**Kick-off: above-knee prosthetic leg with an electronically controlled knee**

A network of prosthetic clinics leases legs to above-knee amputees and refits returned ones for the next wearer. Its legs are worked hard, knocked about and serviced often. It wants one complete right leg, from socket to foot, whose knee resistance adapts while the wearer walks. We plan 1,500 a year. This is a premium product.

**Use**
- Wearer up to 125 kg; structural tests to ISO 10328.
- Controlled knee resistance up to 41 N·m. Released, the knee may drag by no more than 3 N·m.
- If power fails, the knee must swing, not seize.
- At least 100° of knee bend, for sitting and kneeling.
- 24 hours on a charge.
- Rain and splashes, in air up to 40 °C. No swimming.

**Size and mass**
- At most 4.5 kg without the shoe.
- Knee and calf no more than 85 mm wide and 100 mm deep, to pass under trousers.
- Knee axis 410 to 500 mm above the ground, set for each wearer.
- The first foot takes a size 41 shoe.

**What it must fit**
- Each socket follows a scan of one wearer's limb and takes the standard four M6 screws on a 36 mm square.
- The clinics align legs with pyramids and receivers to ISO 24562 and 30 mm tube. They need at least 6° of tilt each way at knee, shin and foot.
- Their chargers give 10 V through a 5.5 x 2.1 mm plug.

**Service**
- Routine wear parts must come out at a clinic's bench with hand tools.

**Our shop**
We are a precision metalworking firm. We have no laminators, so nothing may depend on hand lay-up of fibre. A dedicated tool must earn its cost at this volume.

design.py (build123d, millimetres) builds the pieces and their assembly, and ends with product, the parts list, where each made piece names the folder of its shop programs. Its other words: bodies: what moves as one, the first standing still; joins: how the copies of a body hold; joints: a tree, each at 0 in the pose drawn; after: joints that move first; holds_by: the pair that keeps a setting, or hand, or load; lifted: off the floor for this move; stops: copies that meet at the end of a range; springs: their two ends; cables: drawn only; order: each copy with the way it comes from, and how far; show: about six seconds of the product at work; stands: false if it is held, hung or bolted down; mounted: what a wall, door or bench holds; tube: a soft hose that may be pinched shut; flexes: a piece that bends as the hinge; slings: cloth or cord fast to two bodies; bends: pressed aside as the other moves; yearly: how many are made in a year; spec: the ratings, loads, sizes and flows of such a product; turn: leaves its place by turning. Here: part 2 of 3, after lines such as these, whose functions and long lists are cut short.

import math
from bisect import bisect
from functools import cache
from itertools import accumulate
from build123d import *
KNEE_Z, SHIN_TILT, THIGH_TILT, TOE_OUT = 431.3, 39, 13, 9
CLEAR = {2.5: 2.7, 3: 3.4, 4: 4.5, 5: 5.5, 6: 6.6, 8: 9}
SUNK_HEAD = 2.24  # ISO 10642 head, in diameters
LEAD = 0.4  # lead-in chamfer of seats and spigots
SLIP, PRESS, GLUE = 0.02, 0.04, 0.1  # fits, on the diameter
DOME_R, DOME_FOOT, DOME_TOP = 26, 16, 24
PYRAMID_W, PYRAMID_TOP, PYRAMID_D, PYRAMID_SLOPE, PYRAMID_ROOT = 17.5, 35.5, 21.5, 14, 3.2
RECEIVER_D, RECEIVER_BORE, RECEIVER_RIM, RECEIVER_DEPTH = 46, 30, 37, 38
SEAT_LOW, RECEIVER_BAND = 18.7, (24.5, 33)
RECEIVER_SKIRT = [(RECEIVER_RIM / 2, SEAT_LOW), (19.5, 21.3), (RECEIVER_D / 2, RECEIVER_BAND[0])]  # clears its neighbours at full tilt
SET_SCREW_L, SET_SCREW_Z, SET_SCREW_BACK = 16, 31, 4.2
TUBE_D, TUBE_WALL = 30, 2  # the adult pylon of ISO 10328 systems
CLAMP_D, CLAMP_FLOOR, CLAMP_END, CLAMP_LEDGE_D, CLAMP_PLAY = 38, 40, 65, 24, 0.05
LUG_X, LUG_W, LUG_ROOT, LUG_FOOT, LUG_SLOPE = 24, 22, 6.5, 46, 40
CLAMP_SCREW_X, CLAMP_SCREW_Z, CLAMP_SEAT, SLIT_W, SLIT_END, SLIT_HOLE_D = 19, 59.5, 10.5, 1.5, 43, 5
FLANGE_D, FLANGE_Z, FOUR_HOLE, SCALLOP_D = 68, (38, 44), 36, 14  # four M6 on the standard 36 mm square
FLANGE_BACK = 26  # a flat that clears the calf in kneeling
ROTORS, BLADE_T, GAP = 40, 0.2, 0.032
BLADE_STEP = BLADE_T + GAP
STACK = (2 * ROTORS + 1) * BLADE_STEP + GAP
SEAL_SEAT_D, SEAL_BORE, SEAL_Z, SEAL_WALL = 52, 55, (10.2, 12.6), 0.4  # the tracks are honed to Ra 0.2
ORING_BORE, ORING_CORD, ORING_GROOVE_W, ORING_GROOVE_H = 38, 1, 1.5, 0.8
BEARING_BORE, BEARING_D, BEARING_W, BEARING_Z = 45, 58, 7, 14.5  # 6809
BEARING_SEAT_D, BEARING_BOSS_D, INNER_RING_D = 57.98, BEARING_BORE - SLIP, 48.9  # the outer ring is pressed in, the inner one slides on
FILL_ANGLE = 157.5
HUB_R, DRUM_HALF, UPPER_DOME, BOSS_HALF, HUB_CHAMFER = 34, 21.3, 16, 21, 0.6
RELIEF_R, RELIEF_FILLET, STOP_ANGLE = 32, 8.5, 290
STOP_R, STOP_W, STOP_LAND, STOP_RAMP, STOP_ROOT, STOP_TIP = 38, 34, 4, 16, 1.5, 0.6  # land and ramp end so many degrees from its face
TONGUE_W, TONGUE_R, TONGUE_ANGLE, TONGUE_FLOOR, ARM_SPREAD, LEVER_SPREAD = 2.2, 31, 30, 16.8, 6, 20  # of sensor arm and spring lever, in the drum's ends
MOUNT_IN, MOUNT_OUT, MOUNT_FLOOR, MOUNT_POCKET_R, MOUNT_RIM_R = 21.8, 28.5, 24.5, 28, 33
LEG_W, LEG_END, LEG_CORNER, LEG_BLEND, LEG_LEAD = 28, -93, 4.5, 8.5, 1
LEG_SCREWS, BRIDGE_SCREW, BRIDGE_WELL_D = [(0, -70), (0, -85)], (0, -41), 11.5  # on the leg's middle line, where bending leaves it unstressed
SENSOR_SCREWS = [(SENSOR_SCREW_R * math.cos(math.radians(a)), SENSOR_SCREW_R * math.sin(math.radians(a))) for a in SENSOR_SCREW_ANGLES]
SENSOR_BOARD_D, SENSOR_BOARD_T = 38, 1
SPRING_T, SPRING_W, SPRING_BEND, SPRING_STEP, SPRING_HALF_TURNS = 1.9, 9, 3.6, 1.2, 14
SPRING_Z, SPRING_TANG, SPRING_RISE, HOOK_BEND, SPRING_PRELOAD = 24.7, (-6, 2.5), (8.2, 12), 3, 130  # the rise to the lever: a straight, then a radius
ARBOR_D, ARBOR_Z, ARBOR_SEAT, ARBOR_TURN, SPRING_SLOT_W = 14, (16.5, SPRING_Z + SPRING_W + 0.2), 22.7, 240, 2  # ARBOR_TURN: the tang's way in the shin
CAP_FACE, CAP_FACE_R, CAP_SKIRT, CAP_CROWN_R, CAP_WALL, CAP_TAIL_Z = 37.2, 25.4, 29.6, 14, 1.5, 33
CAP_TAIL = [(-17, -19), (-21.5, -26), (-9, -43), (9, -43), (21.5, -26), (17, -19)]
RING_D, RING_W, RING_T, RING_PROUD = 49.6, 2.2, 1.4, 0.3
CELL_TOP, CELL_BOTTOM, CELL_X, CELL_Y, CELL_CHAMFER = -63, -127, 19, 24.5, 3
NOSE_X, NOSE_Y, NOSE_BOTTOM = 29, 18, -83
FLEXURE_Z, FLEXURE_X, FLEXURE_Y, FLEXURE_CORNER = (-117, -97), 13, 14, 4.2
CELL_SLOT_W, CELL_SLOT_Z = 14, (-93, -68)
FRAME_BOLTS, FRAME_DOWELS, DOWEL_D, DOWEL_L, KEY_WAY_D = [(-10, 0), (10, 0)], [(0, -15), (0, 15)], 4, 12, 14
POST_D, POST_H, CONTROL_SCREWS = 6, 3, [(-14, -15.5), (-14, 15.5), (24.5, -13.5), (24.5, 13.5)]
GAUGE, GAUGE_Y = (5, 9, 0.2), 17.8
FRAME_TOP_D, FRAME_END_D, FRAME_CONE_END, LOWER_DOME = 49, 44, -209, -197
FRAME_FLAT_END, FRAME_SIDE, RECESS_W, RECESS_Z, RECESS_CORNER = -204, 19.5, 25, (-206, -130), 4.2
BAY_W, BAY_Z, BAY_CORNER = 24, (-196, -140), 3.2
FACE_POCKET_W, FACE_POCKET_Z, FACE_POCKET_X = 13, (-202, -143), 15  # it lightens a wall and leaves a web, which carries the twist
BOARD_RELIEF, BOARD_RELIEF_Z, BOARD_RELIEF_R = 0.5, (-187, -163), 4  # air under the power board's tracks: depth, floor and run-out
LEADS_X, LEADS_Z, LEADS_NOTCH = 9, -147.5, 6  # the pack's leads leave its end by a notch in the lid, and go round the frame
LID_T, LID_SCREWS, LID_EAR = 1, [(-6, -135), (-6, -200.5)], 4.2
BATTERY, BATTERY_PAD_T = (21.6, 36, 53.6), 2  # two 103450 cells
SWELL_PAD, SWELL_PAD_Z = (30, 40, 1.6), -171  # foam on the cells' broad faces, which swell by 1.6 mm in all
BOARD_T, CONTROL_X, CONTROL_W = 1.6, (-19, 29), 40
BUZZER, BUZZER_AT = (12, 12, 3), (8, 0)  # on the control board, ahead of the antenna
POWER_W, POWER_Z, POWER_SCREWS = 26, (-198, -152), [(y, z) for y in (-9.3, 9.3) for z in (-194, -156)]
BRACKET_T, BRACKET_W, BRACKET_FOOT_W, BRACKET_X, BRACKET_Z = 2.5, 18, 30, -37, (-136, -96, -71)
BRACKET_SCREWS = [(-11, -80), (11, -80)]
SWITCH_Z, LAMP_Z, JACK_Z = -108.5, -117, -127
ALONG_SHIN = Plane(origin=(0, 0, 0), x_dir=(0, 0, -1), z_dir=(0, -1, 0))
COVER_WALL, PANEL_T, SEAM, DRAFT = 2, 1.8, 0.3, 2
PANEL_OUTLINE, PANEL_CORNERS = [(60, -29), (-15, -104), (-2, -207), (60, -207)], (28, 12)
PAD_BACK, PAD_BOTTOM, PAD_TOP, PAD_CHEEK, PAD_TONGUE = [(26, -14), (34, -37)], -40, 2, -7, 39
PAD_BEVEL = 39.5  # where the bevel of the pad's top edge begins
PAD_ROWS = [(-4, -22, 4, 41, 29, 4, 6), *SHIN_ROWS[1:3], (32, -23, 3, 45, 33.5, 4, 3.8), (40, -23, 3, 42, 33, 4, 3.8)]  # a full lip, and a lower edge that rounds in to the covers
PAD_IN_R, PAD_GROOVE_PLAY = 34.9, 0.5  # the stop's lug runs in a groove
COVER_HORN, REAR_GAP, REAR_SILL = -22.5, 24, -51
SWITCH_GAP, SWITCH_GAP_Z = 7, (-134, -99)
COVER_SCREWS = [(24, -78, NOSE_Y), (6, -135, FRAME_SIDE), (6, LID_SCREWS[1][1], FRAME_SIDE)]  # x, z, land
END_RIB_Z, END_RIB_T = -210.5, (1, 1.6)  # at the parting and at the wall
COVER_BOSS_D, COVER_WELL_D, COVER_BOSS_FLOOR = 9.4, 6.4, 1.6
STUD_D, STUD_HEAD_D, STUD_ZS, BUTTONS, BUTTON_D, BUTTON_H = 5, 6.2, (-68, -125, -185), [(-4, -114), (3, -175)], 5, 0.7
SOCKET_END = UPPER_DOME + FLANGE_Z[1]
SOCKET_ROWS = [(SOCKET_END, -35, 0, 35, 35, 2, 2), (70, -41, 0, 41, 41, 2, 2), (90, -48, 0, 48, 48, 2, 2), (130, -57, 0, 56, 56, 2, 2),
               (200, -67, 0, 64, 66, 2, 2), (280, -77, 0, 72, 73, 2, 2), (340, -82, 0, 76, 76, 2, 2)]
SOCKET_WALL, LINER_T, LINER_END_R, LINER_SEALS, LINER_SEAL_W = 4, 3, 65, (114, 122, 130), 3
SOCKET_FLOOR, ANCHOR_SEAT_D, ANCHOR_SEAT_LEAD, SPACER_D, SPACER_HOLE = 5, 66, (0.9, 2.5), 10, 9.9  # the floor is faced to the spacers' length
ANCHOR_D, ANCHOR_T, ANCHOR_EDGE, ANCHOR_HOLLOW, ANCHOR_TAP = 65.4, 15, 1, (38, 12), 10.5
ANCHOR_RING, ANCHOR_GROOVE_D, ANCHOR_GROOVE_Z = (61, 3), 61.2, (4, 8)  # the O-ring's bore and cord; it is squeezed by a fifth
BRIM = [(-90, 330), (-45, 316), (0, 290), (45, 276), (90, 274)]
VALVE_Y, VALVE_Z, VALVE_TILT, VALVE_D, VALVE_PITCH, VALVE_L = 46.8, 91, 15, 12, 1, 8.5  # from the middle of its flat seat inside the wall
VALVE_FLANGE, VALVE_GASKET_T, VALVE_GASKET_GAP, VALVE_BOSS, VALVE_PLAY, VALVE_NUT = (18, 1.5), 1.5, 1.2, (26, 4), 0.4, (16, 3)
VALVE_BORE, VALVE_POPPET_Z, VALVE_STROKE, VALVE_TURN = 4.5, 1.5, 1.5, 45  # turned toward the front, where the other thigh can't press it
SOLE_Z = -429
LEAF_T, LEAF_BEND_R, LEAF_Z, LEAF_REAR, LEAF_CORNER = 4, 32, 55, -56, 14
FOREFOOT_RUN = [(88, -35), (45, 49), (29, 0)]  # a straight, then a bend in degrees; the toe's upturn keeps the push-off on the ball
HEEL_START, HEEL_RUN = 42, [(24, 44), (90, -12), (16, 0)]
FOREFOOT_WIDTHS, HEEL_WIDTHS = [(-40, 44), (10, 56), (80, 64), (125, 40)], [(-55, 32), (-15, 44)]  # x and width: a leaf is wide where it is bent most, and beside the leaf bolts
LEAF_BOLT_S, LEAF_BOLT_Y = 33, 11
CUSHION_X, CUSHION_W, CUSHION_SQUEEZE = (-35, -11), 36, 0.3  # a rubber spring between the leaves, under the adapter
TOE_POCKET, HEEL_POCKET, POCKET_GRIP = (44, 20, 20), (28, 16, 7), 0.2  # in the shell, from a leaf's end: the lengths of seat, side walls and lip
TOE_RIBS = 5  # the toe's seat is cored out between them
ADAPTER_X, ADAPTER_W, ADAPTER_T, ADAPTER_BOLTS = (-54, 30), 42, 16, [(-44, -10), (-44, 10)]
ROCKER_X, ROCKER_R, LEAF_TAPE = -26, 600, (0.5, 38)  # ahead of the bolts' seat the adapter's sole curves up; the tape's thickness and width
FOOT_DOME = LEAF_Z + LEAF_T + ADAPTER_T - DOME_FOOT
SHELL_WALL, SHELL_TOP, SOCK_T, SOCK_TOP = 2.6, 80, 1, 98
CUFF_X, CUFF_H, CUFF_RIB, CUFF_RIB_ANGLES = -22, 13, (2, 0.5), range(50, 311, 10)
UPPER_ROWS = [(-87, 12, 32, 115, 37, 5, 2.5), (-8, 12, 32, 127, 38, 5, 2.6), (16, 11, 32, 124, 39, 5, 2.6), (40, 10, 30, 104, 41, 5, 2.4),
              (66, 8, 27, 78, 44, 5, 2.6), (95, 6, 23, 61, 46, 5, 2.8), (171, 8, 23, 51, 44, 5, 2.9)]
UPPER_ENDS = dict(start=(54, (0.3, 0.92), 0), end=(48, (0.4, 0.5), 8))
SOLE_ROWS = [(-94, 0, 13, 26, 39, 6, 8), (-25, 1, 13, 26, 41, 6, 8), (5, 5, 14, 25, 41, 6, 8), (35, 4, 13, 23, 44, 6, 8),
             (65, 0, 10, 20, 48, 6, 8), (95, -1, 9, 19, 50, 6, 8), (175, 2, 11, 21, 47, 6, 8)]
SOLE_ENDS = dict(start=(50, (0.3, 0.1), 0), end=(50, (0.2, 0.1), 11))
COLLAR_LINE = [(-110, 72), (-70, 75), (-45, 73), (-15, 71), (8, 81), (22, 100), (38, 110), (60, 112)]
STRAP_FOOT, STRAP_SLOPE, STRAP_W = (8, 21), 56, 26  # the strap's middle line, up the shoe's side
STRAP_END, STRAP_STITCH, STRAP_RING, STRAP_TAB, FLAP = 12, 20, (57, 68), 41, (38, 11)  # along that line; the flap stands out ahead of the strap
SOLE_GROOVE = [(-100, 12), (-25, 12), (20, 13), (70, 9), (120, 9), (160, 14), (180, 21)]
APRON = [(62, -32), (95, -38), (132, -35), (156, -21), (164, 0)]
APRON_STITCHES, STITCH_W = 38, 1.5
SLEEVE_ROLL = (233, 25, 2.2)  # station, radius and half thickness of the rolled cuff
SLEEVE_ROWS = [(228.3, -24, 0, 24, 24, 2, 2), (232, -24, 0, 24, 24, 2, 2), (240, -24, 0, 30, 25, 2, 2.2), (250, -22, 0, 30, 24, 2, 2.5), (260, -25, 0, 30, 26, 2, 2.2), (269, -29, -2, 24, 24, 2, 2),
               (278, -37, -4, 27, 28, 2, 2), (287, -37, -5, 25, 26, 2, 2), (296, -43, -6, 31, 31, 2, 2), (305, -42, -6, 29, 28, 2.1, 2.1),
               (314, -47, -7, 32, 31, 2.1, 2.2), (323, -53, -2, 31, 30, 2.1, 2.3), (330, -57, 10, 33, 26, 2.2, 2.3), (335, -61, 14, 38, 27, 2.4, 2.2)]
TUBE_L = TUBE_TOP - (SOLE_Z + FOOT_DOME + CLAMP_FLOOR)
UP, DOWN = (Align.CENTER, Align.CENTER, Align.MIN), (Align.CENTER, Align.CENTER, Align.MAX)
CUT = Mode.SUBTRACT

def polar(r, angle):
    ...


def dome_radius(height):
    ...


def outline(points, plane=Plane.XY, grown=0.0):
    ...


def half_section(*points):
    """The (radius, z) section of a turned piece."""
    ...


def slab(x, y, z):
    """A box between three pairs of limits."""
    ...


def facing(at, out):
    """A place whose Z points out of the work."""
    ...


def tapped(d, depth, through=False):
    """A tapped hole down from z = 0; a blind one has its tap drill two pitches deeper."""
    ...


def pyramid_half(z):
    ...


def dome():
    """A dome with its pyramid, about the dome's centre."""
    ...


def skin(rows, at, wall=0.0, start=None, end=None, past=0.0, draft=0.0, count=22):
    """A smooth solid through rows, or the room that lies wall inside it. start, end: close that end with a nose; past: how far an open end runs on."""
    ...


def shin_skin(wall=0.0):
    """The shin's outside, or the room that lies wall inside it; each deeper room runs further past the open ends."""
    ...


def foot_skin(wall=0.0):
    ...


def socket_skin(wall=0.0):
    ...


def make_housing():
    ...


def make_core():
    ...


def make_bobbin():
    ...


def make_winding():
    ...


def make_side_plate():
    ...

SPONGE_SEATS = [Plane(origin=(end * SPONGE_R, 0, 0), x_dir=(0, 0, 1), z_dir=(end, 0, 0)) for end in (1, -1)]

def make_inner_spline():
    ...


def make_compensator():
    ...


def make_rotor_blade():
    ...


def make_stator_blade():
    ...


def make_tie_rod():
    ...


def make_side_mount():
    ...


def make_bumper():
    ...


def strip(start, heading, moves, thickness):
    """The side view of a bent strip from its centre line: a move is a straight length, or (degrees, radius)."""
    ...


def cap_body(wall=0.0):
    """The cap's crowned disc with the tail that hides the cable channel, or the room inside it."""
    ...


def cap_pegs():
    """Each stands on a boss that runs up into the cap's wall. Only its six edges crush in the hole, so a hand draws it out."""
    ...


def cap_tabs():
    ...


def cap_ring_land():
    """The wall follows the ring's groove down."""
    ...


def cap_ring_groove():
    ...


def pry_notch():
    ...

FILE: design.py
def make_hub_cap():
    with BuildPart() as part:
        add(cap_body())
        add(cap_body(CAP_WALL), mode=CUT)
        add(cap_ring_land())
        add(cap_pegs())
        add(cap_tabs())
        add(cap_ring_groove(), mode=CUT)
        add(pry_notch(), mode=CUT)
    return part.part


def make_hub_ring():
    outer, inner = RING_D / 2, RING_D / 2 - RING_W
    with BuildPart() as part:
        revolve(half_section((inner, 0), (outer, 0), (outer, RING_T - RING_PROUD), (outer - RING_PROUD, RING_T), (inner + RING_PROUD, RING_T), (inner, RING_T - RING_PROUD)), Axis.Z)
    return part.part


# ======== Load cell and lower frame

def rounded(plane, u, v, corner):
    """A rectangle between two pairs of limits, with round corners."""
    with BuildSketch(plane) as sketch:
        with Locations(((u[0] + u[1]) / 2, (v[0] + v[1]) / 2)):
            RectangleRounded(u[1] - u[0], v[1] - v[0], corner)
    return sketch.sketch


def side_plane(y):
    """Sketches on it are drawn in x and z."""
    return Plane.XZ.offset(-y)


def cell_outline():
    with BuildSketch() as sketch:
        Rectangle(2 * CELL_X, 2 * CELL_Y)
        chamfer(sketch.vertices(), CELL_CHAMFER)
    return sketch.sketch


def key_way():
    """The frame bolts and their key go down through it."""
    with BuildSketch() as sketch:
        SlotCenterPoint((0, 0), FRAME_BOLTS[1], KEY_WAY_D)
    return sketch.sketch


def make_load_cell():
    with BuildPart() as part:
        extrude(Plane.XY.offset(CELL_BOTTOM) * cell_outline(), CELL_TOP - CELL_BOTTOM)
        add(slab((0, NOSE_X), (-NOSE_Y, NOSE_Y), (NOSE_BOTTOM, CELL_TOP)))  # shelf for the control board
        with Locations(*[(x, y, CELL_TOP) for x, y in CONTROL_SCREWS]):
            Cylinder(POST_D / 2, POST_H, align=UP)
        # Two windows leave four columns, which carry the strain gauges.
        extrude(rounded(Plane.XZ, (-FLEXURE_X, FLEXURE_X), FLEXURE_Z, FLEXURE_CORNER), NOSE_X, both=True, mode=CUT)
        extrude(rounded(Plane.YZ, (-FLEXURE_Y, FLEXURE_Y), FLEXURE_Z, FLEXURE_CORNER), NOSE_X, both=True, mode=CUT)
        extrude(rounded(Plane.YZ, (-CELL_SLOT_W / 2, CELL_SLOT_W / 2), CELL_SLOT_Z, FLEXURE_CORNER), NOSE_X, both=True, mode=CUT)
        extrude(Plane.XY.offset(CELL_TOP) * key_way(), CELL_TOP - FLEXURE_Z[1] + FLEXURE_CORNER, dir=(0, 0, -1), mode=CUT)
        for side in (1, -1):  # channels for the side mounts' legs
            extrude(rounded(side_plane(side * MOUNT_IN), (-LEG_W / 2 - SLIP, LEG_W / 2 + SLIP), (LEG_END, 0), FLEXURE_CORNER), CELL_Y, dir=(0, side, 0), mode=CUT)
            with Locations(*[facing((x, side * MOUNT_IN, z), (0, side, 0)) for x, z in LEG_SCREWS]):
                add(tapped(6, 11), mode=CUT)
            with Locations(facing((COVER_SCREWS[0][0], side * NOSE_Y, COVER_SCREWS[0][1]), (0, side, 0))):
                add(tapped(3, 7.5), mode=CUT)
        with Locations(*[(x, y, CELL_TOP) for x, y in FRAME_BOLTS]):
            Hole(CLEAR[8] / 2)
        with Locations(*[(x, y, CELL_BOTTOM) for x, y in FRAME_DOWELS]):
            Cylinder((DOWEL_D + SLIP) / 2, DOWEL_L / 2 + 1.5, align=UP, mode=CUT)
        with Locations(*[(x, y, CELL_TOP + POST_H) for x, y in CONTROL_SCREWS]):
            add(tapped(2.5, 5.5), mode=CUT)
        with Locations(*[facing((-CELL_X, y, z), (-1, 0, 0)) for y, z in BRACKET_SCREWS]):
            add(tapped(3, 7.5), mode=CUT)
    return part.part


UNDER_FRAME = Pos(0, 0, LOWER_DOME) * Rot(180, 0, 0)


def bay_outline():
    return rounded(Plane.XZ, (-BAY_W / 2, BAY_W / 2), BAY_Z, BAY_CORNER)


def face_pocket(x):
    return rounded(Plane.YZ.offset(x), (-FACE_POCKET_W / 2, FACE_POCKET_W / 2), FACE_POCKET_Z, RECESS_CORNER)


def make_lower_frame():
    foot = LOWER_DOME - DOME_FOOT
    with BuildPart() as part:
        revolve(half_section((0, CELL_BOTTOM), (FRAME_TOP_D / 2, CELL_BOTTOM), (FRAME_END_D / 2, FRAME_CONE_END), (FRAME_END_D / 2, foot), (0, foot)), Axis.Z)
        add(UNDER_FRAME * dome())
        extrude(bay_outline(), FRAME_TOP_D, both=True, mode=CUT)
        for side in (1, -1):
            extrude(rounded(side_plane(side * FRAME_SIDE), (-RECESS_W / 2, RECESS_W / 2), RECESS_Z, RECESS_CORNER), 10, dir=(0, side, 0), mode=CUT)
            with Locations(*[facing((x, side * FRAME_SIDE, z), (0, side, 0)) for x, z, *_ in LID_SCREWS + COVER_SCREWS[1:]]):
                add(tapped(3, 8), mode=CUT)
            add(slab(sorted((side * CELL_X, side * FRAME_TOP_D)), (-FRAME_TOP_D, FRAME_TOP_D), (FRAME_FLAT_END, 0)), mode=CUT)
            extrude(face_pocket(side * FACE_POCKET_X), CELL_X, dir=(side, 0, 0), mode=CUT)
        run = (BOARD_RELIEF_Z[0] - BOARD_RELIEF_R, BOARD_RELIEF_Z[1] + BOARD_RELIEF_R)
        extrude(rounded(Plane.XZ, (CELL_X - BOARD_RELIEF, FRAME_TOP_D), run, BOARD_RELIEF_R), FRAME_TOP_D, both=True, mode=CUT)
        with Locations(*[facing((CELL_X, y, z), (1, 0, 0)) for y, z in POWER_SCREWS]):
            add(tapped(2.5, 5.5), mode=CUT)
        with Locations(*[(x, y, CELL_BOTTOM) for x, y in FRAME_BOLTS]):
            add(tapped(8, 12), mode=CUT)
        with Locations(*[(x, y, CELL_BOTTOM) for x, y in FRAME_DOWELS]):
            Cylinder(DOWEL_D / 2, DOWEL_L / 2 + 1, align=DOWN, mode=CUT)
    return part.part


def leads_notch(width):
    with BuildSketch() as sketch:
        SlotCenterPoint((BAY_W, LEADS_Z), (LEADS_X, LEADS_Z), width)
    return sketch.sketch


def lid_outline():
    with BuildSketch() as sketch:
        add(rounded(Plane.XY, (-RECESS_W / 2 + 0.5, RECESS_W / 2 - 0.5), (BAY_Z[0] + 1, BAY_Z[1] - 1), 2))
        x = LID_SCREWS[0][0]
        add(rounded(Plane.XY, (x - LID_EAR, x + LID_EAR), (LID_SCREWS[1][1] - LID_EAR, LID_SCREWS[0][1] + LID_EAR), 3))
        add(leads_notch(LEADS_NOTCH), mode=CUT)
        with Locations(*LID_SCREWS):
            Circle(CLEAR[3] / 2, mode=CUT)
    return sketch.sketch


def make_battery_lid():
    with BuildPart() as part:
        extrude(lid_outline(), LID_T)
    return part.part


def battery_pad_outline():
    """Its notch is narrower than the lid's, and keeps the leads off the metal."""
    with BuildSketch() as sketch:
        add(rounded(Plane.XY, (1 - BAY_W / 2, BAY_W / 2 - 1), (BAY_Z[0] + 2, BAY_Z[1] - 2), 3))
        add(leads_notch(LEADS_NOTCH - 2), mode=CUT)
    return sketch.sketch


def make_battery_pad():
    with BuildPart() as part:
        extrude(battery_pad_outline(), BATTERY_PAD_T)
    return part.part


def make_swell_pad():
    with BuildPart() as part:
        Box(*SWELL_PAD, align=UP)
    return part.part


# ======== Boards and the switch plate

def bare_board(shape, holes, thickness):
    with BuildPart() as part:
        extrude(shape, thickness)
        with Locations(*holes):
            Hole(CLEAR[2.5] / 2)
    return part.part


def control_outline():
    return rounded(Plane.XY, CONTROL_X, (-CONTROL_W / 2, CONTROL_W / 2), 3)


def power_outline():
    return rounded(Plane.XY, (-POWER_W / 2, POWER_W / 2), POWER_Z, 2)


def make_control_board():
    return bare_board(control_outline(), CONTROL_SCREWS, BOARD_T)


def make_power_board():
    return bare_board(power_outline(), POWER_SCREWS, BOARD_T)


def make_sensor_board():
    return bare_board(Face(Wire.make_circle(SENSOR_BOARD_D / 2)), SENSOR_SCREWS, SENSOR_BOARD_T)


BRACKET_BEND = 1.5 * BRACKET_T  # at the middle of the sheet
BRACKET_RUNS = [BRACKET_Z[2] - BRACKET_Z[1] - BRACKET_BEND, -CELL_X - BRACKET_X - BRACKET_T - 2 * BRACKET_BEND, BRACKET_Z[1] - BRACKET_Z[0] - BRACKET_BEND]
BRACKET_HOLES = [(SWITCH_Z, 7.2), (LAMP_Z, 3.1), (JACK_Z, 8.2)]


def make_switch_plate():
    foot, step, face = BRACKET_RUNS
    with BuildPart() as part:
        side = strip((-CELL_X - BRACKET_T / 2, BRACKET_Z[2]), -90, [foot, (-90, BRACKET_BEND), step, (90, BRACKET_BEND), face], BRACKET_T)
        extrude(Plane.XZ * side, BRACKET_W / 2, both=True)
        drop = 2 * (BRACKET_Z[2] - BRACKET_SCREWS[0][1])
        extrude(rounded(Plane.YZ.offset(-CELL_X), (-BRACKET_FOOT_W / 2, BRACKET_FOOT_W / 2), (BRACKET_Z[2] - drop, BRACKET_Z[2]), 3), -BRACKET_T)
        with BuildSketch(Plane.YZ):
            with Locations(*BRACKET_SCREWS):
                Circle(CLEAR[3] / 2)
            for z, d in BRACKET_HOLES:
                with Locations((0, z)):
                    Circle(d / 2)
        extrude(amount=BRACKET_X, mode=CUT)
    return part.part


# ======== Covers

def panel_outline(y, grown=0.0):
    with BuildSketch(side_plane(y)) as sketch:
        add(outline(PANEL_OUTLINE, grown=grown))
        for corner, radius in zip(PANEL_OUTLINE[1:], PANEL_CORNERS):
            fillet(sketch.vertices().sort_by_distance(corner)[0], radius + grown)
    return sketch.sketch.face()


def panel_window(grown, side):
    """The panel's outline drawn out sideways from the middle plane, opening by a degree."""
    return Solid.make_loft([panel_outline(-side, grown).outer_wire(), panel_outline(side * 45, grown + 0.8).outer_wire()], ruled=True)


def pad_outline(grown=0.0):
    (x0, z0), (x1, z1) = PAD_BACK
    return outline([(x0, z0), (x1, z1), (60, PAD_BOTTOM), (60, 20), (x0, 20)], Plane.XZ, grown)


def shin_front(z, wall):
    """Where the skin, or a room inside it, crosses the middle plane in front."""
    return max(p.X for p, _ in shin_skin(wall).find_intersection_points(Axis((0, 0, z), (1, 0, 0))))


def end_rib(side):
    """It stiffens a cover's lower end and passes a knock on to the frame."""
    thin, thick = (t / 2 for t in END_RIB_T)
    with BuildPart() as part:
        extrude(outline([(-side, END_RIB_Z - thin), (side * 30, END_RIB_Z - thick), (side * 30, END_RIB_Z + thick), (-side, END_RIB_Z + thin)], Plane.YZ), 40, both=True)
        with Locations((0, 0, END_RIB_Z)):
            Cylinder(FRAME_END_D / 2 + SEAM, 5, mode=CUT)
    return part.part


@cache
def cover_room(side):
    """Inside a side cover: its wall steps in under the panel, and bosses and a rib reach the frame."""
    with BuildPart() as part:
        add(shin_skin(COVER_WALL))
        add(panel_window(SEAM + PANEL_T, side).cut(shin_skin(2 * PANEL_T)), mode=CUT)
        with Locations(*[facing((x, side * land, z), (0, side, 0)) for x, z, land in COVER_SCREWS]):
            Cone(COVER_BOSS_D / 2, COVER_BOSS_D / 2 + 0.4, 20, align=UP, mode=CUT)
        add(end_rib(side), mode=CUT)
    return part.part


@cache
def cover_reliefs(side):
    """What a side cover leaves free from the outside: hub cap, knee pad, the panel's bed, screw wells and button holes."""
    with BuildPart() as hub:
        with BuildSketch(Plane.XZ):
            Circle(HUB_R + 2 * SEAM)
            add(outline(CAP_TAIL, grown=SEAM))
            add(Plane.XZ.to_local_coords(pad_outline(SEAM)))
            with Locations((0, COVER_HORN)):
                Rectangle(70, 50, align=(Align.CENTER, Align.MIN))
        extrude(amount=45, dir=(0, side, 0))
    with BuildPart() as holes:
        with Locations(*[facing((x, side * (land + COVER_BOSS_FLOOR), z), (0, side, 0)) for x, z, land in COVER_SCREWS]):
            Cone(COVER_WELL_D / 2, COVER_WELL_D / 2 + 0.4, 20, align=UP)
            Cylinder(CLEAR[3] / 2, COVER_BOSS_FLOOR + 1, align=DOWN)
        with Locations(*[facing((x, side * 20, z), (0, side, 0)) for x, z in BUTTONS]):
            Cylinder(BUTTON_D / 2 + 0.2, 20, align=UP)
    return [hub.part, panel_window(SEAM, side).cut(shin_skin(PANEL_T)), holes.part]


@cache
def cover_notches():
    """Notches in the parting edge: room for the receiver at full flexion, for the switch plate, and for the panel's studs."""
    with BuildPart() as part:
        extrude(outline([(-REAR_GAP, 0), (-REAR_GAP, REAR_SILL + 2), (0, REAR_SILL), (REAR_GAP, REAR_SILL + 2), (REAR_GAP, 0)], Plane.YZ), 50, dir=(-1, 0, 0))
        extrude(rounded(Plane.YZ, (-SWITCH_GAP, SWITCH_GAP), SWITCH_GAP_Z, SWITCH_GAP - 0.5), 50, dir=(-1, 0, 0))
        with Locations(*[facing((NOSE_X + 2, 0, z), (1, 0, 0)) for z in STUD_ZS]):
            Cylinder(STUD_D / 2 + 0.1, 20, align=UP)
    return part.part


def cover_half(side):
    return slab((-70, 70), sorted((0, side * 60)), (-240, 20))


def side_cover(side):
    with BuildPart() as part:
        add(shin_skin() & cover_half(side))
        add(cover_room(side), mode=CUT)
        for relief in cover_reliefs(side):
            add(relief, mode=CUT)
        add(cover_notches(), mode=CUT)
    return part.part


@cache
def make_right_cover():
    return side_cover(-1)


def make_left_cover():
    with BuildPart() as part:
        add(make_right_cover())
        mirror(about=Plane.XZ, mode=Mode.REPLACE)
    return part.part


@cache
def panel_room():
    """Behind the panel: it lies on the covers' bed, and its studs and buttons snap into them."""
    with BuildPart() as part:
        add(shin_skin(PANEL_T))
        with BuildPart(mode=Mode.PRIVATE) as buttons:
            with Locations(*[(x, 0, z) for x, z in BUTTONS]):
                Cylinder(BUTTON_D / 2, 90, rotation=(90, 0, 0))
        add(buttons.part.cut(shin_skin(PANEL_T + BUTTON_H)), mode=CUT)
        for z in STUD_ZS:
            with Locations(facing((shin_front(z, 2 * PANEL_T) - 0.3, 0, z), (-1, 0, 0))):
                Cylinder(STUD_D / 2, 4, align=DOWN, mode=CUT)
                Cone(STUD_HEAD_D / 2, STUD_D / 2 - 1, 2.4, align=UP, mode=CUT)
    return part.part


def panel_zone(reach=45):
    return Solid.extrude(panel_outline(-reach), (0, 2 * reach, 0))


def make_shin_panel():
    with BuildPart() as part:
        add(shin_skin() & panel_zone())
        add(panel_room(), mode=CUT)
    return part.part


def make_knee_pad():
    tongue = PAD_TONGUE / 2
    with BuildPart() as part:
        extrude(pad_outline(), 45, both=True)
        extrude(outline([(-45, -50), (45, -50), (45, PAD_CHEEK - 6), (tongue + 3, PAD_CHEEK), (tongue, PAD_TOP), (-tongue, PAD_TOP), (-tongue - 3, PAD_CHEEK), (-45, PAD_CHEEK - 6)],
                        Plane.YZ), 60, dir=(1, 0, 0), mode=Mode.INTERSECT)
        Cylinder(PAD_IN_R, 100, rotation=(90, 0, 0), mode=CUT)
        Cylinder(STOP_R + PAD_GROOVE_PLAY, STOP_W + 2 * PAD_GROOVE_PLAY, rotation=(90, 0, 0), mode=CUT)
        extrude(outline([(PAD_BEVEL, PAD_TOP), (PAD_BEVEL + 10, PAD_TOP - 10), (PAD_BEVEL + 10, PAD_TOP)], Plane.XZ), 45, both=True, mode=CUT)
        add(skin(PAD_ROWS, ALONG_SHIN, draft=DRAFT, count=12), mode=Mode.INTERSECT)
    return part.part


# ======== Receivers, tube and socket

SET_SCREW_TIP = pyramid_half(SET_SCREW_Z)
SET_SCREWS = [Rot(0, 0, 90 * k) * Pos(SET_SCREW_TIP, 0, SET_SCREW_Z) * Rot(0, 90 + PYRAMID_SLOPE, 0) * Pos(0, 0, SET_SCREW_L) for k in range(4)]


def receiver(*rest):
    """The cup that sits on a dome, with its four tapped holes; rest carries its outside round to the bore."""
    bore, low = RECEIVER_BORE / 2, (dome_radius(SEAT_LOW), SEAT_LOW)
    high = (bore, dome_radius(bore))
    with BuildPart() as part:
        with BuildSketch(Plane.XZ):
            with BuildLine():
                Polyline(low, *RECEIVER_SKIRT, *rest, (bore, RECEIVER_DEPTH), high)
                RadiusArc(low, high, -DOME_R)
            make_face()
        revolve(axis=Axis.Z)
        with Locations(*SET_SCREWS):
            Cylinder(4, 2 * SET_SCREW_L - 4, mode=CUT)
    return part.part


def clamp_outline():
    with BuildSketch() as sketch:
        Circle(CLAMP_D / 2)
        Rectangle(LUG_X, LUG_W, align=(Align.MIN, Align.CENTER))
        fillet(sketch.vertices().filter_by(lambda v: 10 < v.X < LUG_X - 1 and abs(v.Y) > 1), LUG_ROOT)
    return sketch.sketch


def lug_cone(r):
    """The point of the lug's underside at a radius."""
    return (r, LUG_FOOT + (r - CLAMP_D / 2) / math.tan(math.radians(LUG_SLOPE)))


def lug_relief():
    """What is turned away under the lug, as a (radius, z) section."""
    barrel = CLAMP_D / 2
    with BuildSketch(Plane.XZ) as sketch:
        Polygon((barrel, CLAMP_FLOOR), (CLAMP_D, CLAMP_FLOOR), lug_cone(CLAMP_D), lug_cone(barrel), align=None)
        fillet(sketch.vertices().sort_by_distance(lug_cone(barrel))[0], LUG_ROOT)
    return sketch.sketch


ON_LUG = facing((CLAMP_SCREW_X, -CLAMP_SEAT, CLAMP_SCREW_Z), (0, -1, 0))


def make_tube_clamp():
    barrel, socket = CLAMP_D / 2, (TUBE_D + CLAMP_PLAY) / 2
    with BuildPart() as part:
        add(receiver((RECEIVER_D / 2, RECEIVER_BAND[1]), (barrel, CLAMP_FLOOR), (barrel, SLIT_END), (CLAMP_LEDGE_D / 2, SLIT_END), (CLAMP_LEDGE_D / 2, RECEIVER_DEPTH)))
        extrude(Plane.XY.offset(SLIT_END) * clamp_outline(), CLAMP_END - SLIT_END)
        revolve(lug_relief(), Axis.Z, mode=CUT)
        revolve(half_section((0, CLAMP_FLOOR), (socket, CLAMP_FLOOR), (socket, CLAMP_END - LEAD), (socket + LEAD, CLAMP_END), (0, CLAMP_END)), Axis.Z, mode=CUT)
        add(slab((0, LUG_X), (-SLIT_W / 2, SLIT_W / 2), (SLIT_END, CLAMP_END)), mode=CUT)
        with Locations(facing((0, 0, SLIT_END), (1, 0, 0))):
            Cylinder(SLIT_HOLE_D / 2, LUG_X, align=UP, mode=CUT)
        with Locations(facing((CLAMP_SCREW_X, 0, CLAMP_SCREW_Z), (0, 1, 0))):
            Cylinder(2.5, LUG_W, align=UP, mode=CUT)
            Cylinder(CLEAR[5] / 2, LUG_W, align=DOWN, mode=CUT)
        with Locations(ON_LUG):
            Cylinder(4.5, LUG_W, align=UP, mode=CUT)
    return part.part


def make_tube():
    outer, inner = TUBE_D / 2, TUBE_D / 2 - TUBE_WALL
    with BuildPart() as part:
        revolve(half_section((inner, 0), (outer - LEAD, 0), (outer, LEAD), (outer, TUBE_L - LEAD), (outer - LEAD, TUBE_L), (inner, TUBE_L)), Axis.Z)
    return part.part


FOUR_HOLES = [(x * FOUR_HOLE / 2, y * FOUR_HOLE / 2) for x, y in ((1, 1), (-1, 1), (-1, -1), (1, -1))]


def make_socket_adapter():
    low, high = FLANGE_Z
    with BuildPart() as part:
        add(receiver((RECEIVER_D / 2, low), (FLANGE_D / 2, low), (FLANGE_D / 2, high), (CLAMP_LEDGE_D / 2, high), (CLAMP_LEDGE_D / 2, RECEIVER_DEPTH)))
        add(slab((-FLANGE_D, -FLANGE_BACK), (-FLANGE_D, FLANGE_D), FLANGE_Z), mode=CUT)
        with Locations(*[facing((x, y, low), (0, 0, -1)) for x, y in FOUR_HOLES]):
            Cylinder(SCALLOP_D / 2, low, align=UP, mode=CUT)
            CounterSinkHole(CLEAR[6] / 2, SUNK_HEAD * 3, counter_sink_angle=90)
    return part.part


def brim_line(lift=0.0):
    return Edge.make_spline([Vector(y, z + lift) for y, z in BRIM])


def above_brim(lift):
    with BuildPart() as part:
        with BuildSketch(Plane.YZ):
            with BuildLine():
                add(brim := brim_line(lift))
                Polyline(brim @ 1, (BRIM[-1][0], 400), (BRIM[0][0], 400), brim @ 0)
            make_face()
        extrude(amount=100, both=True)
    return part.part


ANCHOR_Z = SOCKET_END + SOCKET_FLOOR
AT_VALVE = Rot(0, 0, -VALVE_TURN) * facing((0, VALVE_Y, VALVE_Z), (0, *polar(1, -VALVE_TILT)))


def make_socket():
    seat, ledge, (rise, run) = ANCHOR_SEAT_D / 2, ANCHOR_Z + ANCHOR_T, ANCHOR_SEAT_LEAD
    with BuildPart() as part:
        add(socket_skin())
        fillet(part.faces().sort_by(Axis.Z)[0].edges(), SOCKET_WALL)
        with Locations(AT_VALVE * Pos(0, 0, VALVE_BOSS[1])):
            Cylinder(VALVE_BOSS[0] / 2, 2 * VALVE_BOSS[1], align=DOWN)
        add(socket_skin(SOCKET_WALL) & slab((-90, 90), (-90, 90), (ledge, SOCKET_ROWS[-1][0] - 2)), mode=CUT)
        revolve(half_section((0, ANCHOR_Z), (seat - ANCHOR_EDGE, ANCHOR_Z), (seat, ANCHOR_Z + ANCHOR_EDGE), (seat, ledge - run), (seat + rise, ledge), (0, ledge)), Axis.Z, mode=CUT)
        add(above_brim(0), mode=CUT)
        with Locations(*[(x, y, ANCHOR_Z) for x, y in FOUR_HOLES]):
            Hole(SPACER_HOLE / 2, SOCKET_FLOOR + 1)
        with Locations(AT_VALVE):  # a flat seat inside for the valve's gasket
            Cylinder(VALVE_FLANGE[0] / 2 + VALVE_PLAY, 2 * SOCKET_WALL, align=DOWN, mode=CUT)
            Cylinder((VALVE_D + VALVE_PLAY) / 2, VALVE_L, align=UP, mode=CUT)
    return part.part


def make_anchor():
    """A plug with blind threads and an O-ring in its rim, so that the screws' holes lie outside the suction chamber."""
    r, groove, (low, high), (hollow, depth) = ANCHOR_D / 2, ANCHOR_GROOVE_D / 2, ANCHOR_GROOVE_Z, ANCHOR_HOLLOW
    with BuildPart() as part:
        revolve(half_section((0, depth), (hollow / 2, depth), (hollow / 2, 0), (r - ANCHOR_EDGE, 0), (r, ANCHOR_EDGE), (r, low), (groove, low), (groove, high), (r, high),
                             (r, ANCHOR_T - ANCHOR_EDGE), (r - ANCHOR_EDGE, ANCHOR_T), (0, ANCHOR_T)), Axis.Z)
        with Locations(*[facing((x, y, 0), (0, 0, -1)) for x, y in FOUR_HOLES]):
            add(tapped(6, ANCHOR_TAP), mode=CUT)
    return part.part


# ======== Foot. Under 1230 N the forefoot leaf rolls onto the adapter's rocker, which holds it to 760 MPa, and the ball gives 13 mm;
# at the 2260 N proof load of ISO 10328 it carries 1430 MPa, and it yields at 1550. The heel gives 10 mm, and its cushion takes most of that load off the leaves.

def leaf_moves(run):
    return [move for length, angle in run for move in (length, (angle, LEAF_BEND_R + LEAF_T / 2))[:2 if angle else 1]]


LEAF_SLOPE = FOREFOOT_RUN[0][1]
# On the forefoot leaf's underside where its slope begins: X runs down the slope, Z out through the leaf.
ON_SLOPE = Pos(LEAF_REAR + FOREFOOT_RUN[0][0], 0, LEAF_Z - LEAF_BEND_R) * Rot(0, -LEAF_SLOPE, 0) * Pos(0, 0, LEAF_BEND_R)
LEAF_BOLTS = [ON_SLOPE * Pos(LEAF_BOLT_S, side * LEAF_BOLT_Y, 0) for side in (-1, 1)]
HEEL_FRONT = (ON_SLOPE * Pos(HEEL_START, 0, -LEAF_T / 2)).position


def leaf_end(width, at, way):
    """What is cut away to round the free end of a leaf; at: the middle of that end, X along the leaf."""
    with BuildPart() as part:
        with BuildSketch():
            Rectangle(2 * LEAF_CORNER, width + 2)
            with Locations((-way * width, 0)):
                RectangleRounded(2 * width, width, LEAF_CORNER, mode=CUT)
        extrude(amount=LEAF_T, both=True)
    return at * part.part


def leaf_tip(start, heading, run):
    """The place of a leaf's far end, X along the leaf."""
    at = Pos(start[0], 0, start[1]) * Rot(0, -heading, 0)
    for length, angle in run:
        radius = math.copysign(LEAF_BEND_R + LEAF_T / 2, angle)
        at = at * Pos(length, 0, radius) * Rot(0, -angle, 0) * Pos(0, 0, -radius)
    return at


# Each leaf's start in x and z, its heading there, and its run
FOREFOOT, HEEL = ((LEAF_REAR, LEAF_Z + LEAF_T / 2), 0, FOREFOOT_RUN), ((HEEL_FRONT.X, HEEL_FRONT.Z), 180 + LEAF_SLOPE, HEEL_RUN)
TOE_TIP, HEEL_TIP = leaf_tip(*FOREFOOT), leaf_tip(*HEEL)


def tapered_leaf(start, heading, run, widths):
    side = [(x, width / 2) for x, width in [(-100, widths[0][1]), *widths, (200, widths[-1][1])]]
    with BuildPart() as part:
        extrude(Plane.XZ * strip(start, heading, leaf_moves(run), LEAF_T), 40, both=True)
        extrude(outline([*[(x, -y) for x, y in side], *side[::-1]]), 2 * LEAF_Z, mode=Mode.INTERSECT)
    return part.part

def make_forefoot_leaf():
    middle = LEAF_Z + LEAF_T / 2
    with BuildPart() as part:
        add(tapered_leaf(*FOREFOOT, FOREFOOT_WIDTHS))
        add(leaf_end(FOREFOOT_WIDTHS[-1][1], TOE_TIP, 1), mode=CUT)
        add(leaf_end(FOREFOOT_WIDTHS[0][1], Pos(LEAF_REAR, 0, middle), -1), mode=CUT)
        with Locations(*[(x, y, middle) for x, y in ADAPTER_BOLTS]):
            Cylinder(CLEAR[8] / 2, 2 * LEAF_T, mode=CUT)
        with Locations(*LEAF_BOLTS):
            Cylinder(CLEAR[6] / 2, 3 * LEAF_T, mode=CUT)
    return part.part


def make_heel_leaf():
    with BuildPart() as part:
        add(tapered_leaf(*HEEL, HEEL_WIDTHS))
        add(leaf_end(HEEL_WIDTHS[0][1], HEEL_TIP, 1), mode=CUT)
        with Locations(*LEAF_BOLTS):
            Cylinder(CLEAR[6] / 2, 3 * LEAF_T, mode=CUT)
    return part.part


def adapter_outline():
    return rounded(Plane.XY, ADAPTER_X, (-ADAPTER_W / 2, ADAPTER_W / 2), 10)


def rocker(top):
    """What lies under the adapter's curved sole, whose back end stands at top."""
    with BuildSketch(Plane.XZ) as sketch:
        with Locations((ROCKER_X, top - ADAPTER_T)):
            Rectangle(ADAPTER_X[1] - ADAPTER_X[0], 2 * ADAPTER_T, align=Align.MIN)
        with Locations((ROCKER_X, top + ROCKER_R)):
            Circle(ROCKER_R, mode=CUT)
    return sketch.sketch


def make_foot_adapter():
    """Drawn about its dome's centre."""
    with BuildPart() as part:
        extrude(Plane.XY.offset(DOME_FOOT) * adapter_outline(), -ADAPTER_T)
        extrude(rocker(DOME_FOOT - ADAPTER_T + LEAF_TAPE[0]), ADAPTER_W, both=True, mode=CUT)
        add(dome())
        with Locations(*[(x, y, DOME_FOOT) for x, y in ADAPTER_BOLTS]):
            add(tapped(8, ADAPTER_T, through=True), mode=CUT)
    return part.part


def cushion_corners():
    """Its side view: it hangs from the forefoot leaf and stands on the heel leaf's long slope."""
    slope = Plane(leaf_tip(*HEEL[:2], HEEL_RUN[:1]) * Pos(0, 0, CUSHION_SQUEEZE - LEAF_T / 2))
    low = [(x, slope.origin.Z + (x - slope.origin.X) * slope.x_dir.Z / slope.x_dir.X) for x in CUSHION_X]
    return [*low, *[(x, LEAF_Z) for x in CUSHION_X[::-1]]]


def make_heel_cushion():
    with BuildPart() as part:
        extrude(outline(cushion_corners(), Plane.XZ), CUSHION_W / 2, both=True)
    return part.part


def leaf_pocket(tip, width, seat, walls, lip, ribs=0):
    """What the shell has round a leaf's end: a seat under it, and a hood that grips its sides and top. tip has X along the leaf and Z up."""
    def plan(length, grown):
        with BuildSketch() as sketch:
            with Locations((-50, 0)):
                RectangleRounded(100 + 2 * grown, width + 2 * grown, LEAF_CORNER + grown)
            Rectangle(2 * length, 2 * width, mode=Mode.INTERSECT)
        return sketch.sketch
    face = LEAF_T / 2
    with BuildPart() as part:
        extrude(Plane.XY.offset(-face) * plan(seat, SHELL_WALL), 2 * LEAF_T, dir=(0, 0, -1))
        extrude(Plane.XY.offset(-face) * plan(walls, SHELL_WALL), LEAF_T - POCKET_GRIP, dir=(0, 0, 1))
        extrude(Plane.XY.offset(face - POCKET_GRIP) * plan(lip, SHELL_WALL), SHELL_WALL, dir=(0, 0, 1))
        extrude(Plane.XY.offset(-face) * plan(seat, -POCKET_GRIP), LEAF_T - POCKET_GRIP, dir=(0, 0, 1), mode=CUT)
        if ribs:
            with BuildSketch(Plane.XY.offset(-face)):
                add(plan(seat, -POCKET_GRIP))
                with GridLocations(0, width / (ribs + 1), 1, ribs):
                    Rectangle(2 * seat, SHELL_WALL, mode=CUT)
            extrude(amount=-2 * LEAF_T, mode=CUT)
    return tip * part.part


@cache
def shell_room():
    """Inside the shell. The toe goes into a slot, and the heel is then pressed down under a lip."""
    with BuildPart() as part:
        add(foot_skin(SHELL_WALL))
        add(leaf_pocket(TOE_TIP, FOREFOOT_WIDTHS[-1][1], *TOE_POCKET, TOE_RIBS), mode=CUT)
        add(leaf_pocket(HEEL_TIP * Rot(180, 0, 0), HEEL_WIDTHS[0][1], *HEEL_POCKET), mode=CUT)
    return part.part


def make_foot_shell():
    with BuildPart() as part:
        add(foot_skin())
        split(bisect_by=Plane.XY.offset(SHELL_TOP), keep=Keep.BOTTOM)
        add(shell_room(), mode=CUT)
    return part.part


# ======== Bought parts

def ring(bore, d, z0, z1):
    with BuildPart() as part:
        revolve(half_section((bore / 2, z0), (d / 2, z0), (d / 2, z1), (bore / 2, z1)), Axis.Z)
    return part.part


@cache
def screw(kind, d, length):
    """kind: "cap" ISO 4762, "button" ISO 7380, "sunk" ISO 10642 or "set" ISO 4026."""
    r, tip = d / 2, min(0.12 * d, 0.6)
    key = {"cap": 0.77, "button": 0.64, "sunk": 0.64, "set": 0.5}[kind] * d
    head_d, head_h = {("cap", 5): (8.5, 5), ("cap", 8): (13, 8), ("button", 2.5): (4.7, 1.4), ("button", 3): (5.7, 1.65),
                      ("button", 6): (10.5, 3.3), ("button", 8): (14, 4.4)}.get((kind, d), (SUNK_HEAD * d, 0))
    head = {"cap": [(r, 0), (head_d / 2, 0), (head_d / 2, 0.9 * head_h), (head_d / 2 - 0.1 * head_h, head_h)],
            "button": [(r, 0), (head_d / 2, 0), (head_d / 2, 0.15 * head_h), (0.42 * head_d, 0.55 * head_h), (0.24 * head_d, head_h)],
            "sunk": [(r, r - head_d / 2), (head_d / 2, 0)], "set": [(r, 0)]}[kind]
    with BuildPart() as part:
        revolve(half_section((0, -length), (r - tip, -length), (r, tip - length), *head, (0, head_h)), Axis.Z)
        with BuildSketch(Plane.XY.offset(head_h)):
            RegularPolygon(key / 2, 6, major_radius=False)
        extrude(amount=-0.35 * d, mode=CUT)
    return part.part


def nut(d, flats, height):
    with BuildPart() as part:
        with BuildSketch():
            RegularPolygon(flats / 2, 6, major_radius=False)
            Circle(d / 2, mode=CUT)
        extrude(amount=height)
    return part.part


def dowel(d, length):
    r, tip = d / 2, d / 10
    with BuildPart() as part:
        revolve(half_section((0, 0), (r - tip, 0), (r, tip), (r, length - tip), (r - tip, length), (0, length)), Axis.Z)
    return part.part


def make_bearing_outer():
    r, shield = BEARING_D / 2, INNER_RING_D / 2 + 0.05
    with BuildPart() as part:
        revolve(half_section((shield, 0.3), (r - 2, 0.3), (r - 2, 0), (r - LEAD, 0), (r, LEAD), (r, BEARING_W - LEAD), (r - LEAD, BEARING_W), (r - 2, BEARING_W),
                             (r - 2, BEARING_W - 0.3), (shield, BEARING_W - 0.3)), Axis.Z)
    return part.part


def make_lip_seal():
    """Its heel is tight on the side plate, and lies against the plate's rim; the spring in its groove isn't drawn"""
    inner, outer, (low, high) = SEAL_SEAT_D / 2 - PRESS, SEAL_BORE / 2, SEAL_Z
    with BuildPart() as part:
        revolve(half_section((inner, low), (inner + SEAL_WALL, low), (inner + SEAL_WALL, high - 0.9), (outer - SEAL_WALL, high - 0.9), (outer - SEAL_WALL, low),
                             (outer, low), (outer, high), (inner, high)), Axis.Z)
    return part.part


def o_ring(bore, cord):
    with BuildPart() as part:
        Torus((bore + cord) / 2, cord / 2)
    return part.part


def make_leaf_tape():
    thickness, width = LEAF_TAPE
    turn = math.degrees((ADAPTER_X[1] - ROCKER_X) / ROCKER_R)
    with BuildPart() as part:
        extrude(Plane.XZ * strip((ROCKER_X, DOME_FOOT - ADAPTER_T + thickness / 2), 0, [(turn, ROCKER_R + thickness / 2)], thickness), width / 2, both=True)
    return part.part


def make_battery():
    with BuildPart() as part:
        Box(*BATTERY)
    return part.part


def make_switch():
    with BuildPart() as part:
        revolve(half_section((0, -12.5), (2.9, -12.5), (2.9, -7), (3.5, -7), (3.5, 0), (4.75, 0), (4.75, 1), (4.25, 1.5), (2.8, 1.5), (2.8, 1.1), (0, 1.1)), Axis.Z)
        add(slab((-2.5, 2.5), (-0.3, 0.3), (-16.5, -12.5)))
    return part.part


def make_jack():
    with BuildPart() as part:
        revolve(half_section((0, -13), (3.25, -13), (3.25, -8), (4, -8), (4, 0), (5, 0), (5, 2), (2.8, 2), (2.8, -7), (1, -7), (1, 1), (0, 1)), Axis.Z)
    return part.part


def make_dust_plug():
    with BuildPart() as part:
        revolve(half_section((0, 2), (2, 2), (2, -2), (2.9, -2), (2.9, 2), (5, 2), (5, 3.2), (0, 3.2)), Axis.Z)
    return part.part


def make_buzzer():
    """Its sound hole is masked while the board is lacquered."""
    with BuildPart() as part:
        Box(*BUZZER, align=UP)
        with Locations((0, 0, BUZZER[2])):
            Cylinder(1, 1, align=DOWN, mode=CUT)
    return part.part


def make_lamp():
    with BuildPart() as part:
        revolve(half_section((0, 0), (1.9, 0), (1.9, 1), (1.5, 1), (1.5, 3.7), (0, 3.7)), Axis.Z)
        with Locations((0, 0, 3.7)):
            Sphere(1.5)
        add(slab((-1.5, 1.5), (-0.25, 0.25), (-4, 0)))
    return part.part


def make_valve():
    """Its flange presses a gasket on the socket's inside; a slot across its end lets air in under the button."""
    r, bore, face, (flange, thick) = VALVE_D / 2, VALVE_BORE / 2, -VALVE_GASKET_GAP, VALVE_FLANGE
    with BuildPart() as part:
        revolve(half_section((4, face - thick), (flange / 2, face - thick), (flange / 2, face), (r, face), (r, VALVE_L), (bore, VALVE_L), (bore, VALVE_POPPET_Z), (4, VALVE_POPPET_Z)), Axis.Z)
        add(slab((-r, r), (-1, 1), (VALVE_L - 1, VALVE_L)), mode=CUT)
    return part.part


def make_valve_button():
    """Pressed, it lifts its poppet and air comes in along the stem's flats. Its spring and the flap that lets air out aren't drawn"""
    stem, seat, head = VALVE_BORE / 2 - 0.1, VALVE_POPPET_Z, VALVE_L + VALVE_STROKE
    with BuildPart() as part:
        revolve(half_section((0, seat - 1.2), (3.4, seat - 1.2), (3.4, seat), (stem, seat), (stem, head), (5, head), (5, head + 1.5), (4, head + 2), (0, head + 2)), Axis.Z)
        for side in (1, -1):
            add(slab(sorted((side * 1.4, side * 3)), (-3, 3), (seat, head)), mode=CUT)
    return part.part


def liner_end(low):
    """All that lies above a round end at low."""
    rim, top = (0.8 * LINER_END_R, low + 0.4 * LINER_END_R), BRIM[0][1] + 9
    with BuildPart() as part:
        with BuildSketch(Plane.XZ):
            with BuildLine():
                RadiusArc((0, low), rim, -LINER_END_R)
                Polyline(rim, (100, rim[1] + 20), (100, top), (0, top), (0, low))
            make_face()
        revolve(axis=Axis.Z)
    return part.part


def make_liner():
    """Three rings seal it in the socket. The valve lets the air out from under its round end, and the suction there holds the leg on until the button is pressed."""
    floor = ANCHOR_Z + ANCHOR_T
    with BuildPart() as part:
        add(socket_skin(SOCKET_WALL + 0.1) & liner_end(floor))
        for z in LINER_SEALS:
            add(socket_skin(SOCKET_WALL - 0.6) & slab((-90, 90), (-90, 90), (z, z + LINER_SEAL_W)))
        add(socket_skin(SOCKET_WALL + LINER_T) & liner_end(floor + 3 * LINER_T), mode=CUT)
        add(above_brim(8), mode=CUT)
    return part.part


def make_inner_sock():
    with BuildPart() as part:
        add(skin(SLEEVE_ROWS, ALONG_SHIN, count=38))
        with Locations((0, 0, -SLEEVE_ROLL[0])):
            Torus(*SLEEVE_ROLL[1:])
        add(skin([(s, a + 1.6, m, b - 1.6, h - 1.6, *n) for s, a, m, b, h, *n in SLEEVE_ROWS], ALONG_SHIN, past=0.3, count=38), mode=CUT)
    return part.part


def make_sock():
    with BuildPart() as ribs:
        with Locations(*[Pos(CUFF_X, 0, SOCK_TOP - CUFF_H) * Rot(0, 0, a) * Pos(12, 0) for a in CUFF_RIB_ANGLES]):
            Box(50, CUFF_RIB[0], CUFF_H + 1, align=(Align.MIN, Align.CENTER, Align.MIN))
    with BuildPart() as part:
        add(foot_skin(-SOCK_T))
        add(foot_skin(-SOCK_T - CUFF_RIB[1]) & ribs.part)
        split(bisect_by=Plane.XY.offset(SOCK_TOP), keep=Keep.BOTTOM)
        add(foot_skin(0.1), mode=CUT)
    return part.part


def make_shoe():
    """A walking shoe: a grooved sole, an upper with a padded collar, a stitched apron and two flaps, and one strap that turns back in a ring on the inner side."""
    upper = lambda proud: skin(UPPER_ROWS, Plane.XZ, -proud, count=30, **UPPER_ENDS)

    def over_collar(drop):
        with BuildPart() as part:
            with BuildSketch(Plane.XZ):
                with BuildLine():
                    edge = Spline(*[(x + drop / 2, z - drop) for x, z in COLLAR_LINE])
                    Polyline(edge @ 1, ((edge @ 1).X, 200), ((edge @ 0).X, 200), edge @ 0)
                make_face()
            extrude(amount=70, both=True)
        return part.part

    with BuildPart() as seam:
        with BuildSketch(Plane.XY.offset(32)):
            for scale, mode in ((1, Mode.ADD), (0.93, CUT)):
                with BuildLine():
                    line = Spline(*[(x - 40 * (1 - scale), y * scale) for x, y in APRON + [(x, -y) for x, y in APRON[-2::-1]]])
                    Line(line @ 1, line @ 0)
                make_face(mode=mode)
            for t in ((k + 0.5) / APRON_STITCHES for k in range(APRON_STITCHES)):
                with Locations(line @ t):
                    Rectangle(STITCH_W, 8, rotation=math.degrees(math.atan2((line % t).Y, (line % t).X)), mode=CUT)
        extrude(amount=80, dir=(0, 0, 1))
    up_strap, half = Pos(STRAP_FOOT[0], 0, STRAP_FOOT[1]) * Rot(0, -STRAP_SLOPE, 0), STRAP_W / 2
    band = lambda along, y, across=(-half, half): up_strap * slab(along, y, across)
    ring = band(STRAP_RING, (10, 70), (-half - 3, half + 3)) - band((STRAP_RING[0] + 3, STRAP_RING[1] + 1), (0, 70), (-half + 0.5, half - 0.5))
    strap = band((STRAP_END, 130), (-70, 0)) + band((STRAP_RING[1] - 4, 130), (0, 70)) - band((STRAP_STITCH, STRAP_STITCH + 1), (-70, 0), (2 - half, half - 2))
    with BuildPart() as groove:
        with BuildSketch(Plane.XZ):
            with BuildLine():
                low, high = (Spline(*[(x, z + lift) for x, z in SOLE_GROOVE]) for lift in (0, 1.5))
                for t in (0, 1):
                    Line(low @ t, high @ t)
            make_face()
        extrude(amount=70, both=True)
    sole = lambda sunk: skin(SOLE_ROWS, Plane.XZ, sunk, count=30, **SOLE_ENDS)
    with BuildPart() as part:
        add(upper(0))
        add(upper(1.4) & seam.part)
        add(upper(2) & over_collar(11))
        add(upper(1.7) & band((FLAP[0], 130), (-70, 70), (-half - FLAP[1], 0)))
        add(upper(2.6) & band((STRAP_TAB, STRAP_RING[0] + 1), (0, 70), (0.2 - half, half - 0.2)))
        add(upper(4) & strap)
        add(upper(5) & ring)
        add(sole(0) - (groove.part - sole(1)))
        add(foot_skin(0.2 - SOCK_T), mode=CUT)
        add(over_collar(0), mode=CUT)
    return part.part


# ======== Places

THIGH = Pos(0, 0, KNEE_Z) * Rot(0, -THIGH_TILT, 0)
SHIN = Pos(0, 0, KNEE_Z) * Rot(0, SHIN_TILT, 0)
ON_AXIS = Rot(90, 0, 0)
DRUM = THIGH * ON_AXIS
RIGHT, LEFT = SIDES = (SHIN * ON_AXIS, SHIN * Rot(0, 0, 180) * ON_AXIS)
FOOT = SHIN * Pos(0, 0, SOLE_Z) * Rot(0, 0, -TOE_OUT)
DOMES = [THIGH * Pos(0, 0, UPPER_DOME), SHIN * UNDER_FRAME, FOOT * Pos(0, 0, FOOT_DOME)]
CLAMPS = [DOMES[1], DOMES[2] * Rot(0, 0, 180)]
SPRING = RIGHT * Rot(0, 0, ARBOR_TURN) * Pos(0, 0, -SPRING_Z - SPRING_W)
ARBOR = RIGHT * Rot(0, 0, ARBOR_TURN) * Rot(180, 0, 0)
ARM = DRUM * Rot(0, 0, TONGUE_ANGLE)
POWER = SHIN * Plane.YZ.offset(CELL_X).location
CONTROL = SHIN * Pos(0, 0, CELL_TOP + POST_H)
SENSOR = RIGHT * Pos(0, 0, MOUNT_FLOOR)
GAUGE_Z = sum(FLEXURE_Z) / 2
BATTERY_Z = sum(BAY_Z) / 2


def on_plate(z, depth=0.0):
    """On the switch plate, facing backward."""
    return SHIN * Plane(origin=(BRACKET_X + depth, 0, z), x_dir=(0, 1, 0), z_dir=(-1, 0, 0)).location


def blade_z(k):
    return GAP - STACK / 2 + k * BLADE_STEP


def spot(place, x=0.0, y=0.0, z=0.0):
    return [round(v, 3) for v in (place * Pos(x, y, z)).position]


def way(place, x=0.0, y=0.0, z=1.0):
    return [round(v, 6) for v in (place * Pos(x, y, z)).position - place.position]


if __name__ == "__main__":
    set_screw, spacer, sponge, swell_pad = screw("set", 8, SET_SCREW_L), ring(CLEAR[6], SPACER_D, SOCKET_END, ANCHOR_Z), make_compensator(), make_swell_pad()
    rotor, stator, plate, seal, plate_ring = make_rotor_blade(), make_stator_blade(), make_side_plate(), make_lip_seal(), o_ring(ORING_BORE, ORING_CORD)
    outer_ring, inner_ring = make_bearing_outer(), ring(BEARING_BORE, INNER_RING_D, 0, BEARING_W)
    shim = ring(BEARING_BORE + GLUE, INNER_RING_D, BEARING_Z + BEARING_W, MOUNT_IN)
    rod, rod_washer, rod_nut = make_tie_rod(), ring(3.2, 7, 0, 0.5), nut(3, 5.5, 2.4)
    mount, bumper, cap, hub_ring, clamp = make_side_mount(), make_bumper(), make_hub_cap(), make_hub_ring(), make_tube_clamp()
    lid, battery_pad, frame_dowel, leaf_nut = make_battery_lid(), make_battery_pad(), dowel(DOWEL_D, DOWEL_L), nut(6, 10, 7)
    gauge = slab((-GAUGE[0] / 2, GAUGE[0] / 2), (-GAUGE[1] / 2, GAUGE[1] / 2), (0, GAUGE[2]))
    board_screw, small_screw = screw("button", 2.5, 6), screw("button", 3, 8)
    assembly = Compound(children=[
        THIGH * make_socket(),  # Socket-1
        THIGH * make_liner(),  # Liner-1
        THIGH * AT_VALVE * make_valve(),  # Suction valve-1
        THIGH * AT_VALVE * make_valve_button(),  # Release button-1
        THIGH * AT_VALVE * Pos(0, 0, -(VALVE_GASKET_GAP + VALVE_GASKET_T) / 2) * ring(VALVE_D, VALVE_FLANGE[0], 0, VALVE_GASKET_T),  # Valve gasket-1
        THIGH * AT_VALVE * Pos(0, 0, VALVE_BOSS[1]) * nut(VALVE_D, *VALVE_NUT),  # Valve nut-1
        THIGH * Pos(0, 0, ANCHOR_Z) * make_anchor(),  # Anchor-1
        THIGH * Pos(0, 0, ANCHOR_Z + sum(ANCHOR_GROOVE_Z) / 2) * o_ring(*ANCHOR_RING),  # Anchor O-ring-1
        *[THIGH * Pos(x, y) * spacer for x, y in FOUR_HOLES],  # Socket spacer
        DOMES[0] * make_socket_adapter(),  # Socket adapter-1
        *[DOMES[0] * facing((x, y, FLANGE_Z[0]), (0, 0, -1)) * screw("sunk", 6, 20) for x, y in FOUR_HOLES],  # Socket screw
        *[at * place * set_screw for at in DOMES for place in SET_SCREWS],  # Set screw
        DRUM * make_housing(),  # Housing-1
        DRUM * facing((*polar(RELIEF_R - 0.3, FILL_ANGLE), 0), (*polar(1, FILL_ANGLE), 0)) * screw("set", 4, 4),  # Fill plug-1
        *[DRUM * Pos(0, 0, blade_z(2 * k)) * stator for k in range(ROTORS + 1)],  # Stator blade
        *[RIGHT * Pos(0, 0, blade_z(2 * k + 1)) * rotor for k in range(ROTORS)],  # Rotor blade
        RIGHT * make_core(),  # Core-1
        RIGHT * make_bobbin(),  # Bobbin-1
        RIGHT * make_winding(),  # Coil winding-1
        RIGHT * make_inner_spline(),  # Inner spline-1
        *[RIGHT * seat.location * sponge for seat in SPONGE_SEATS],  # Compensator
        *[side * plate for side in SIDES],  # Side plate
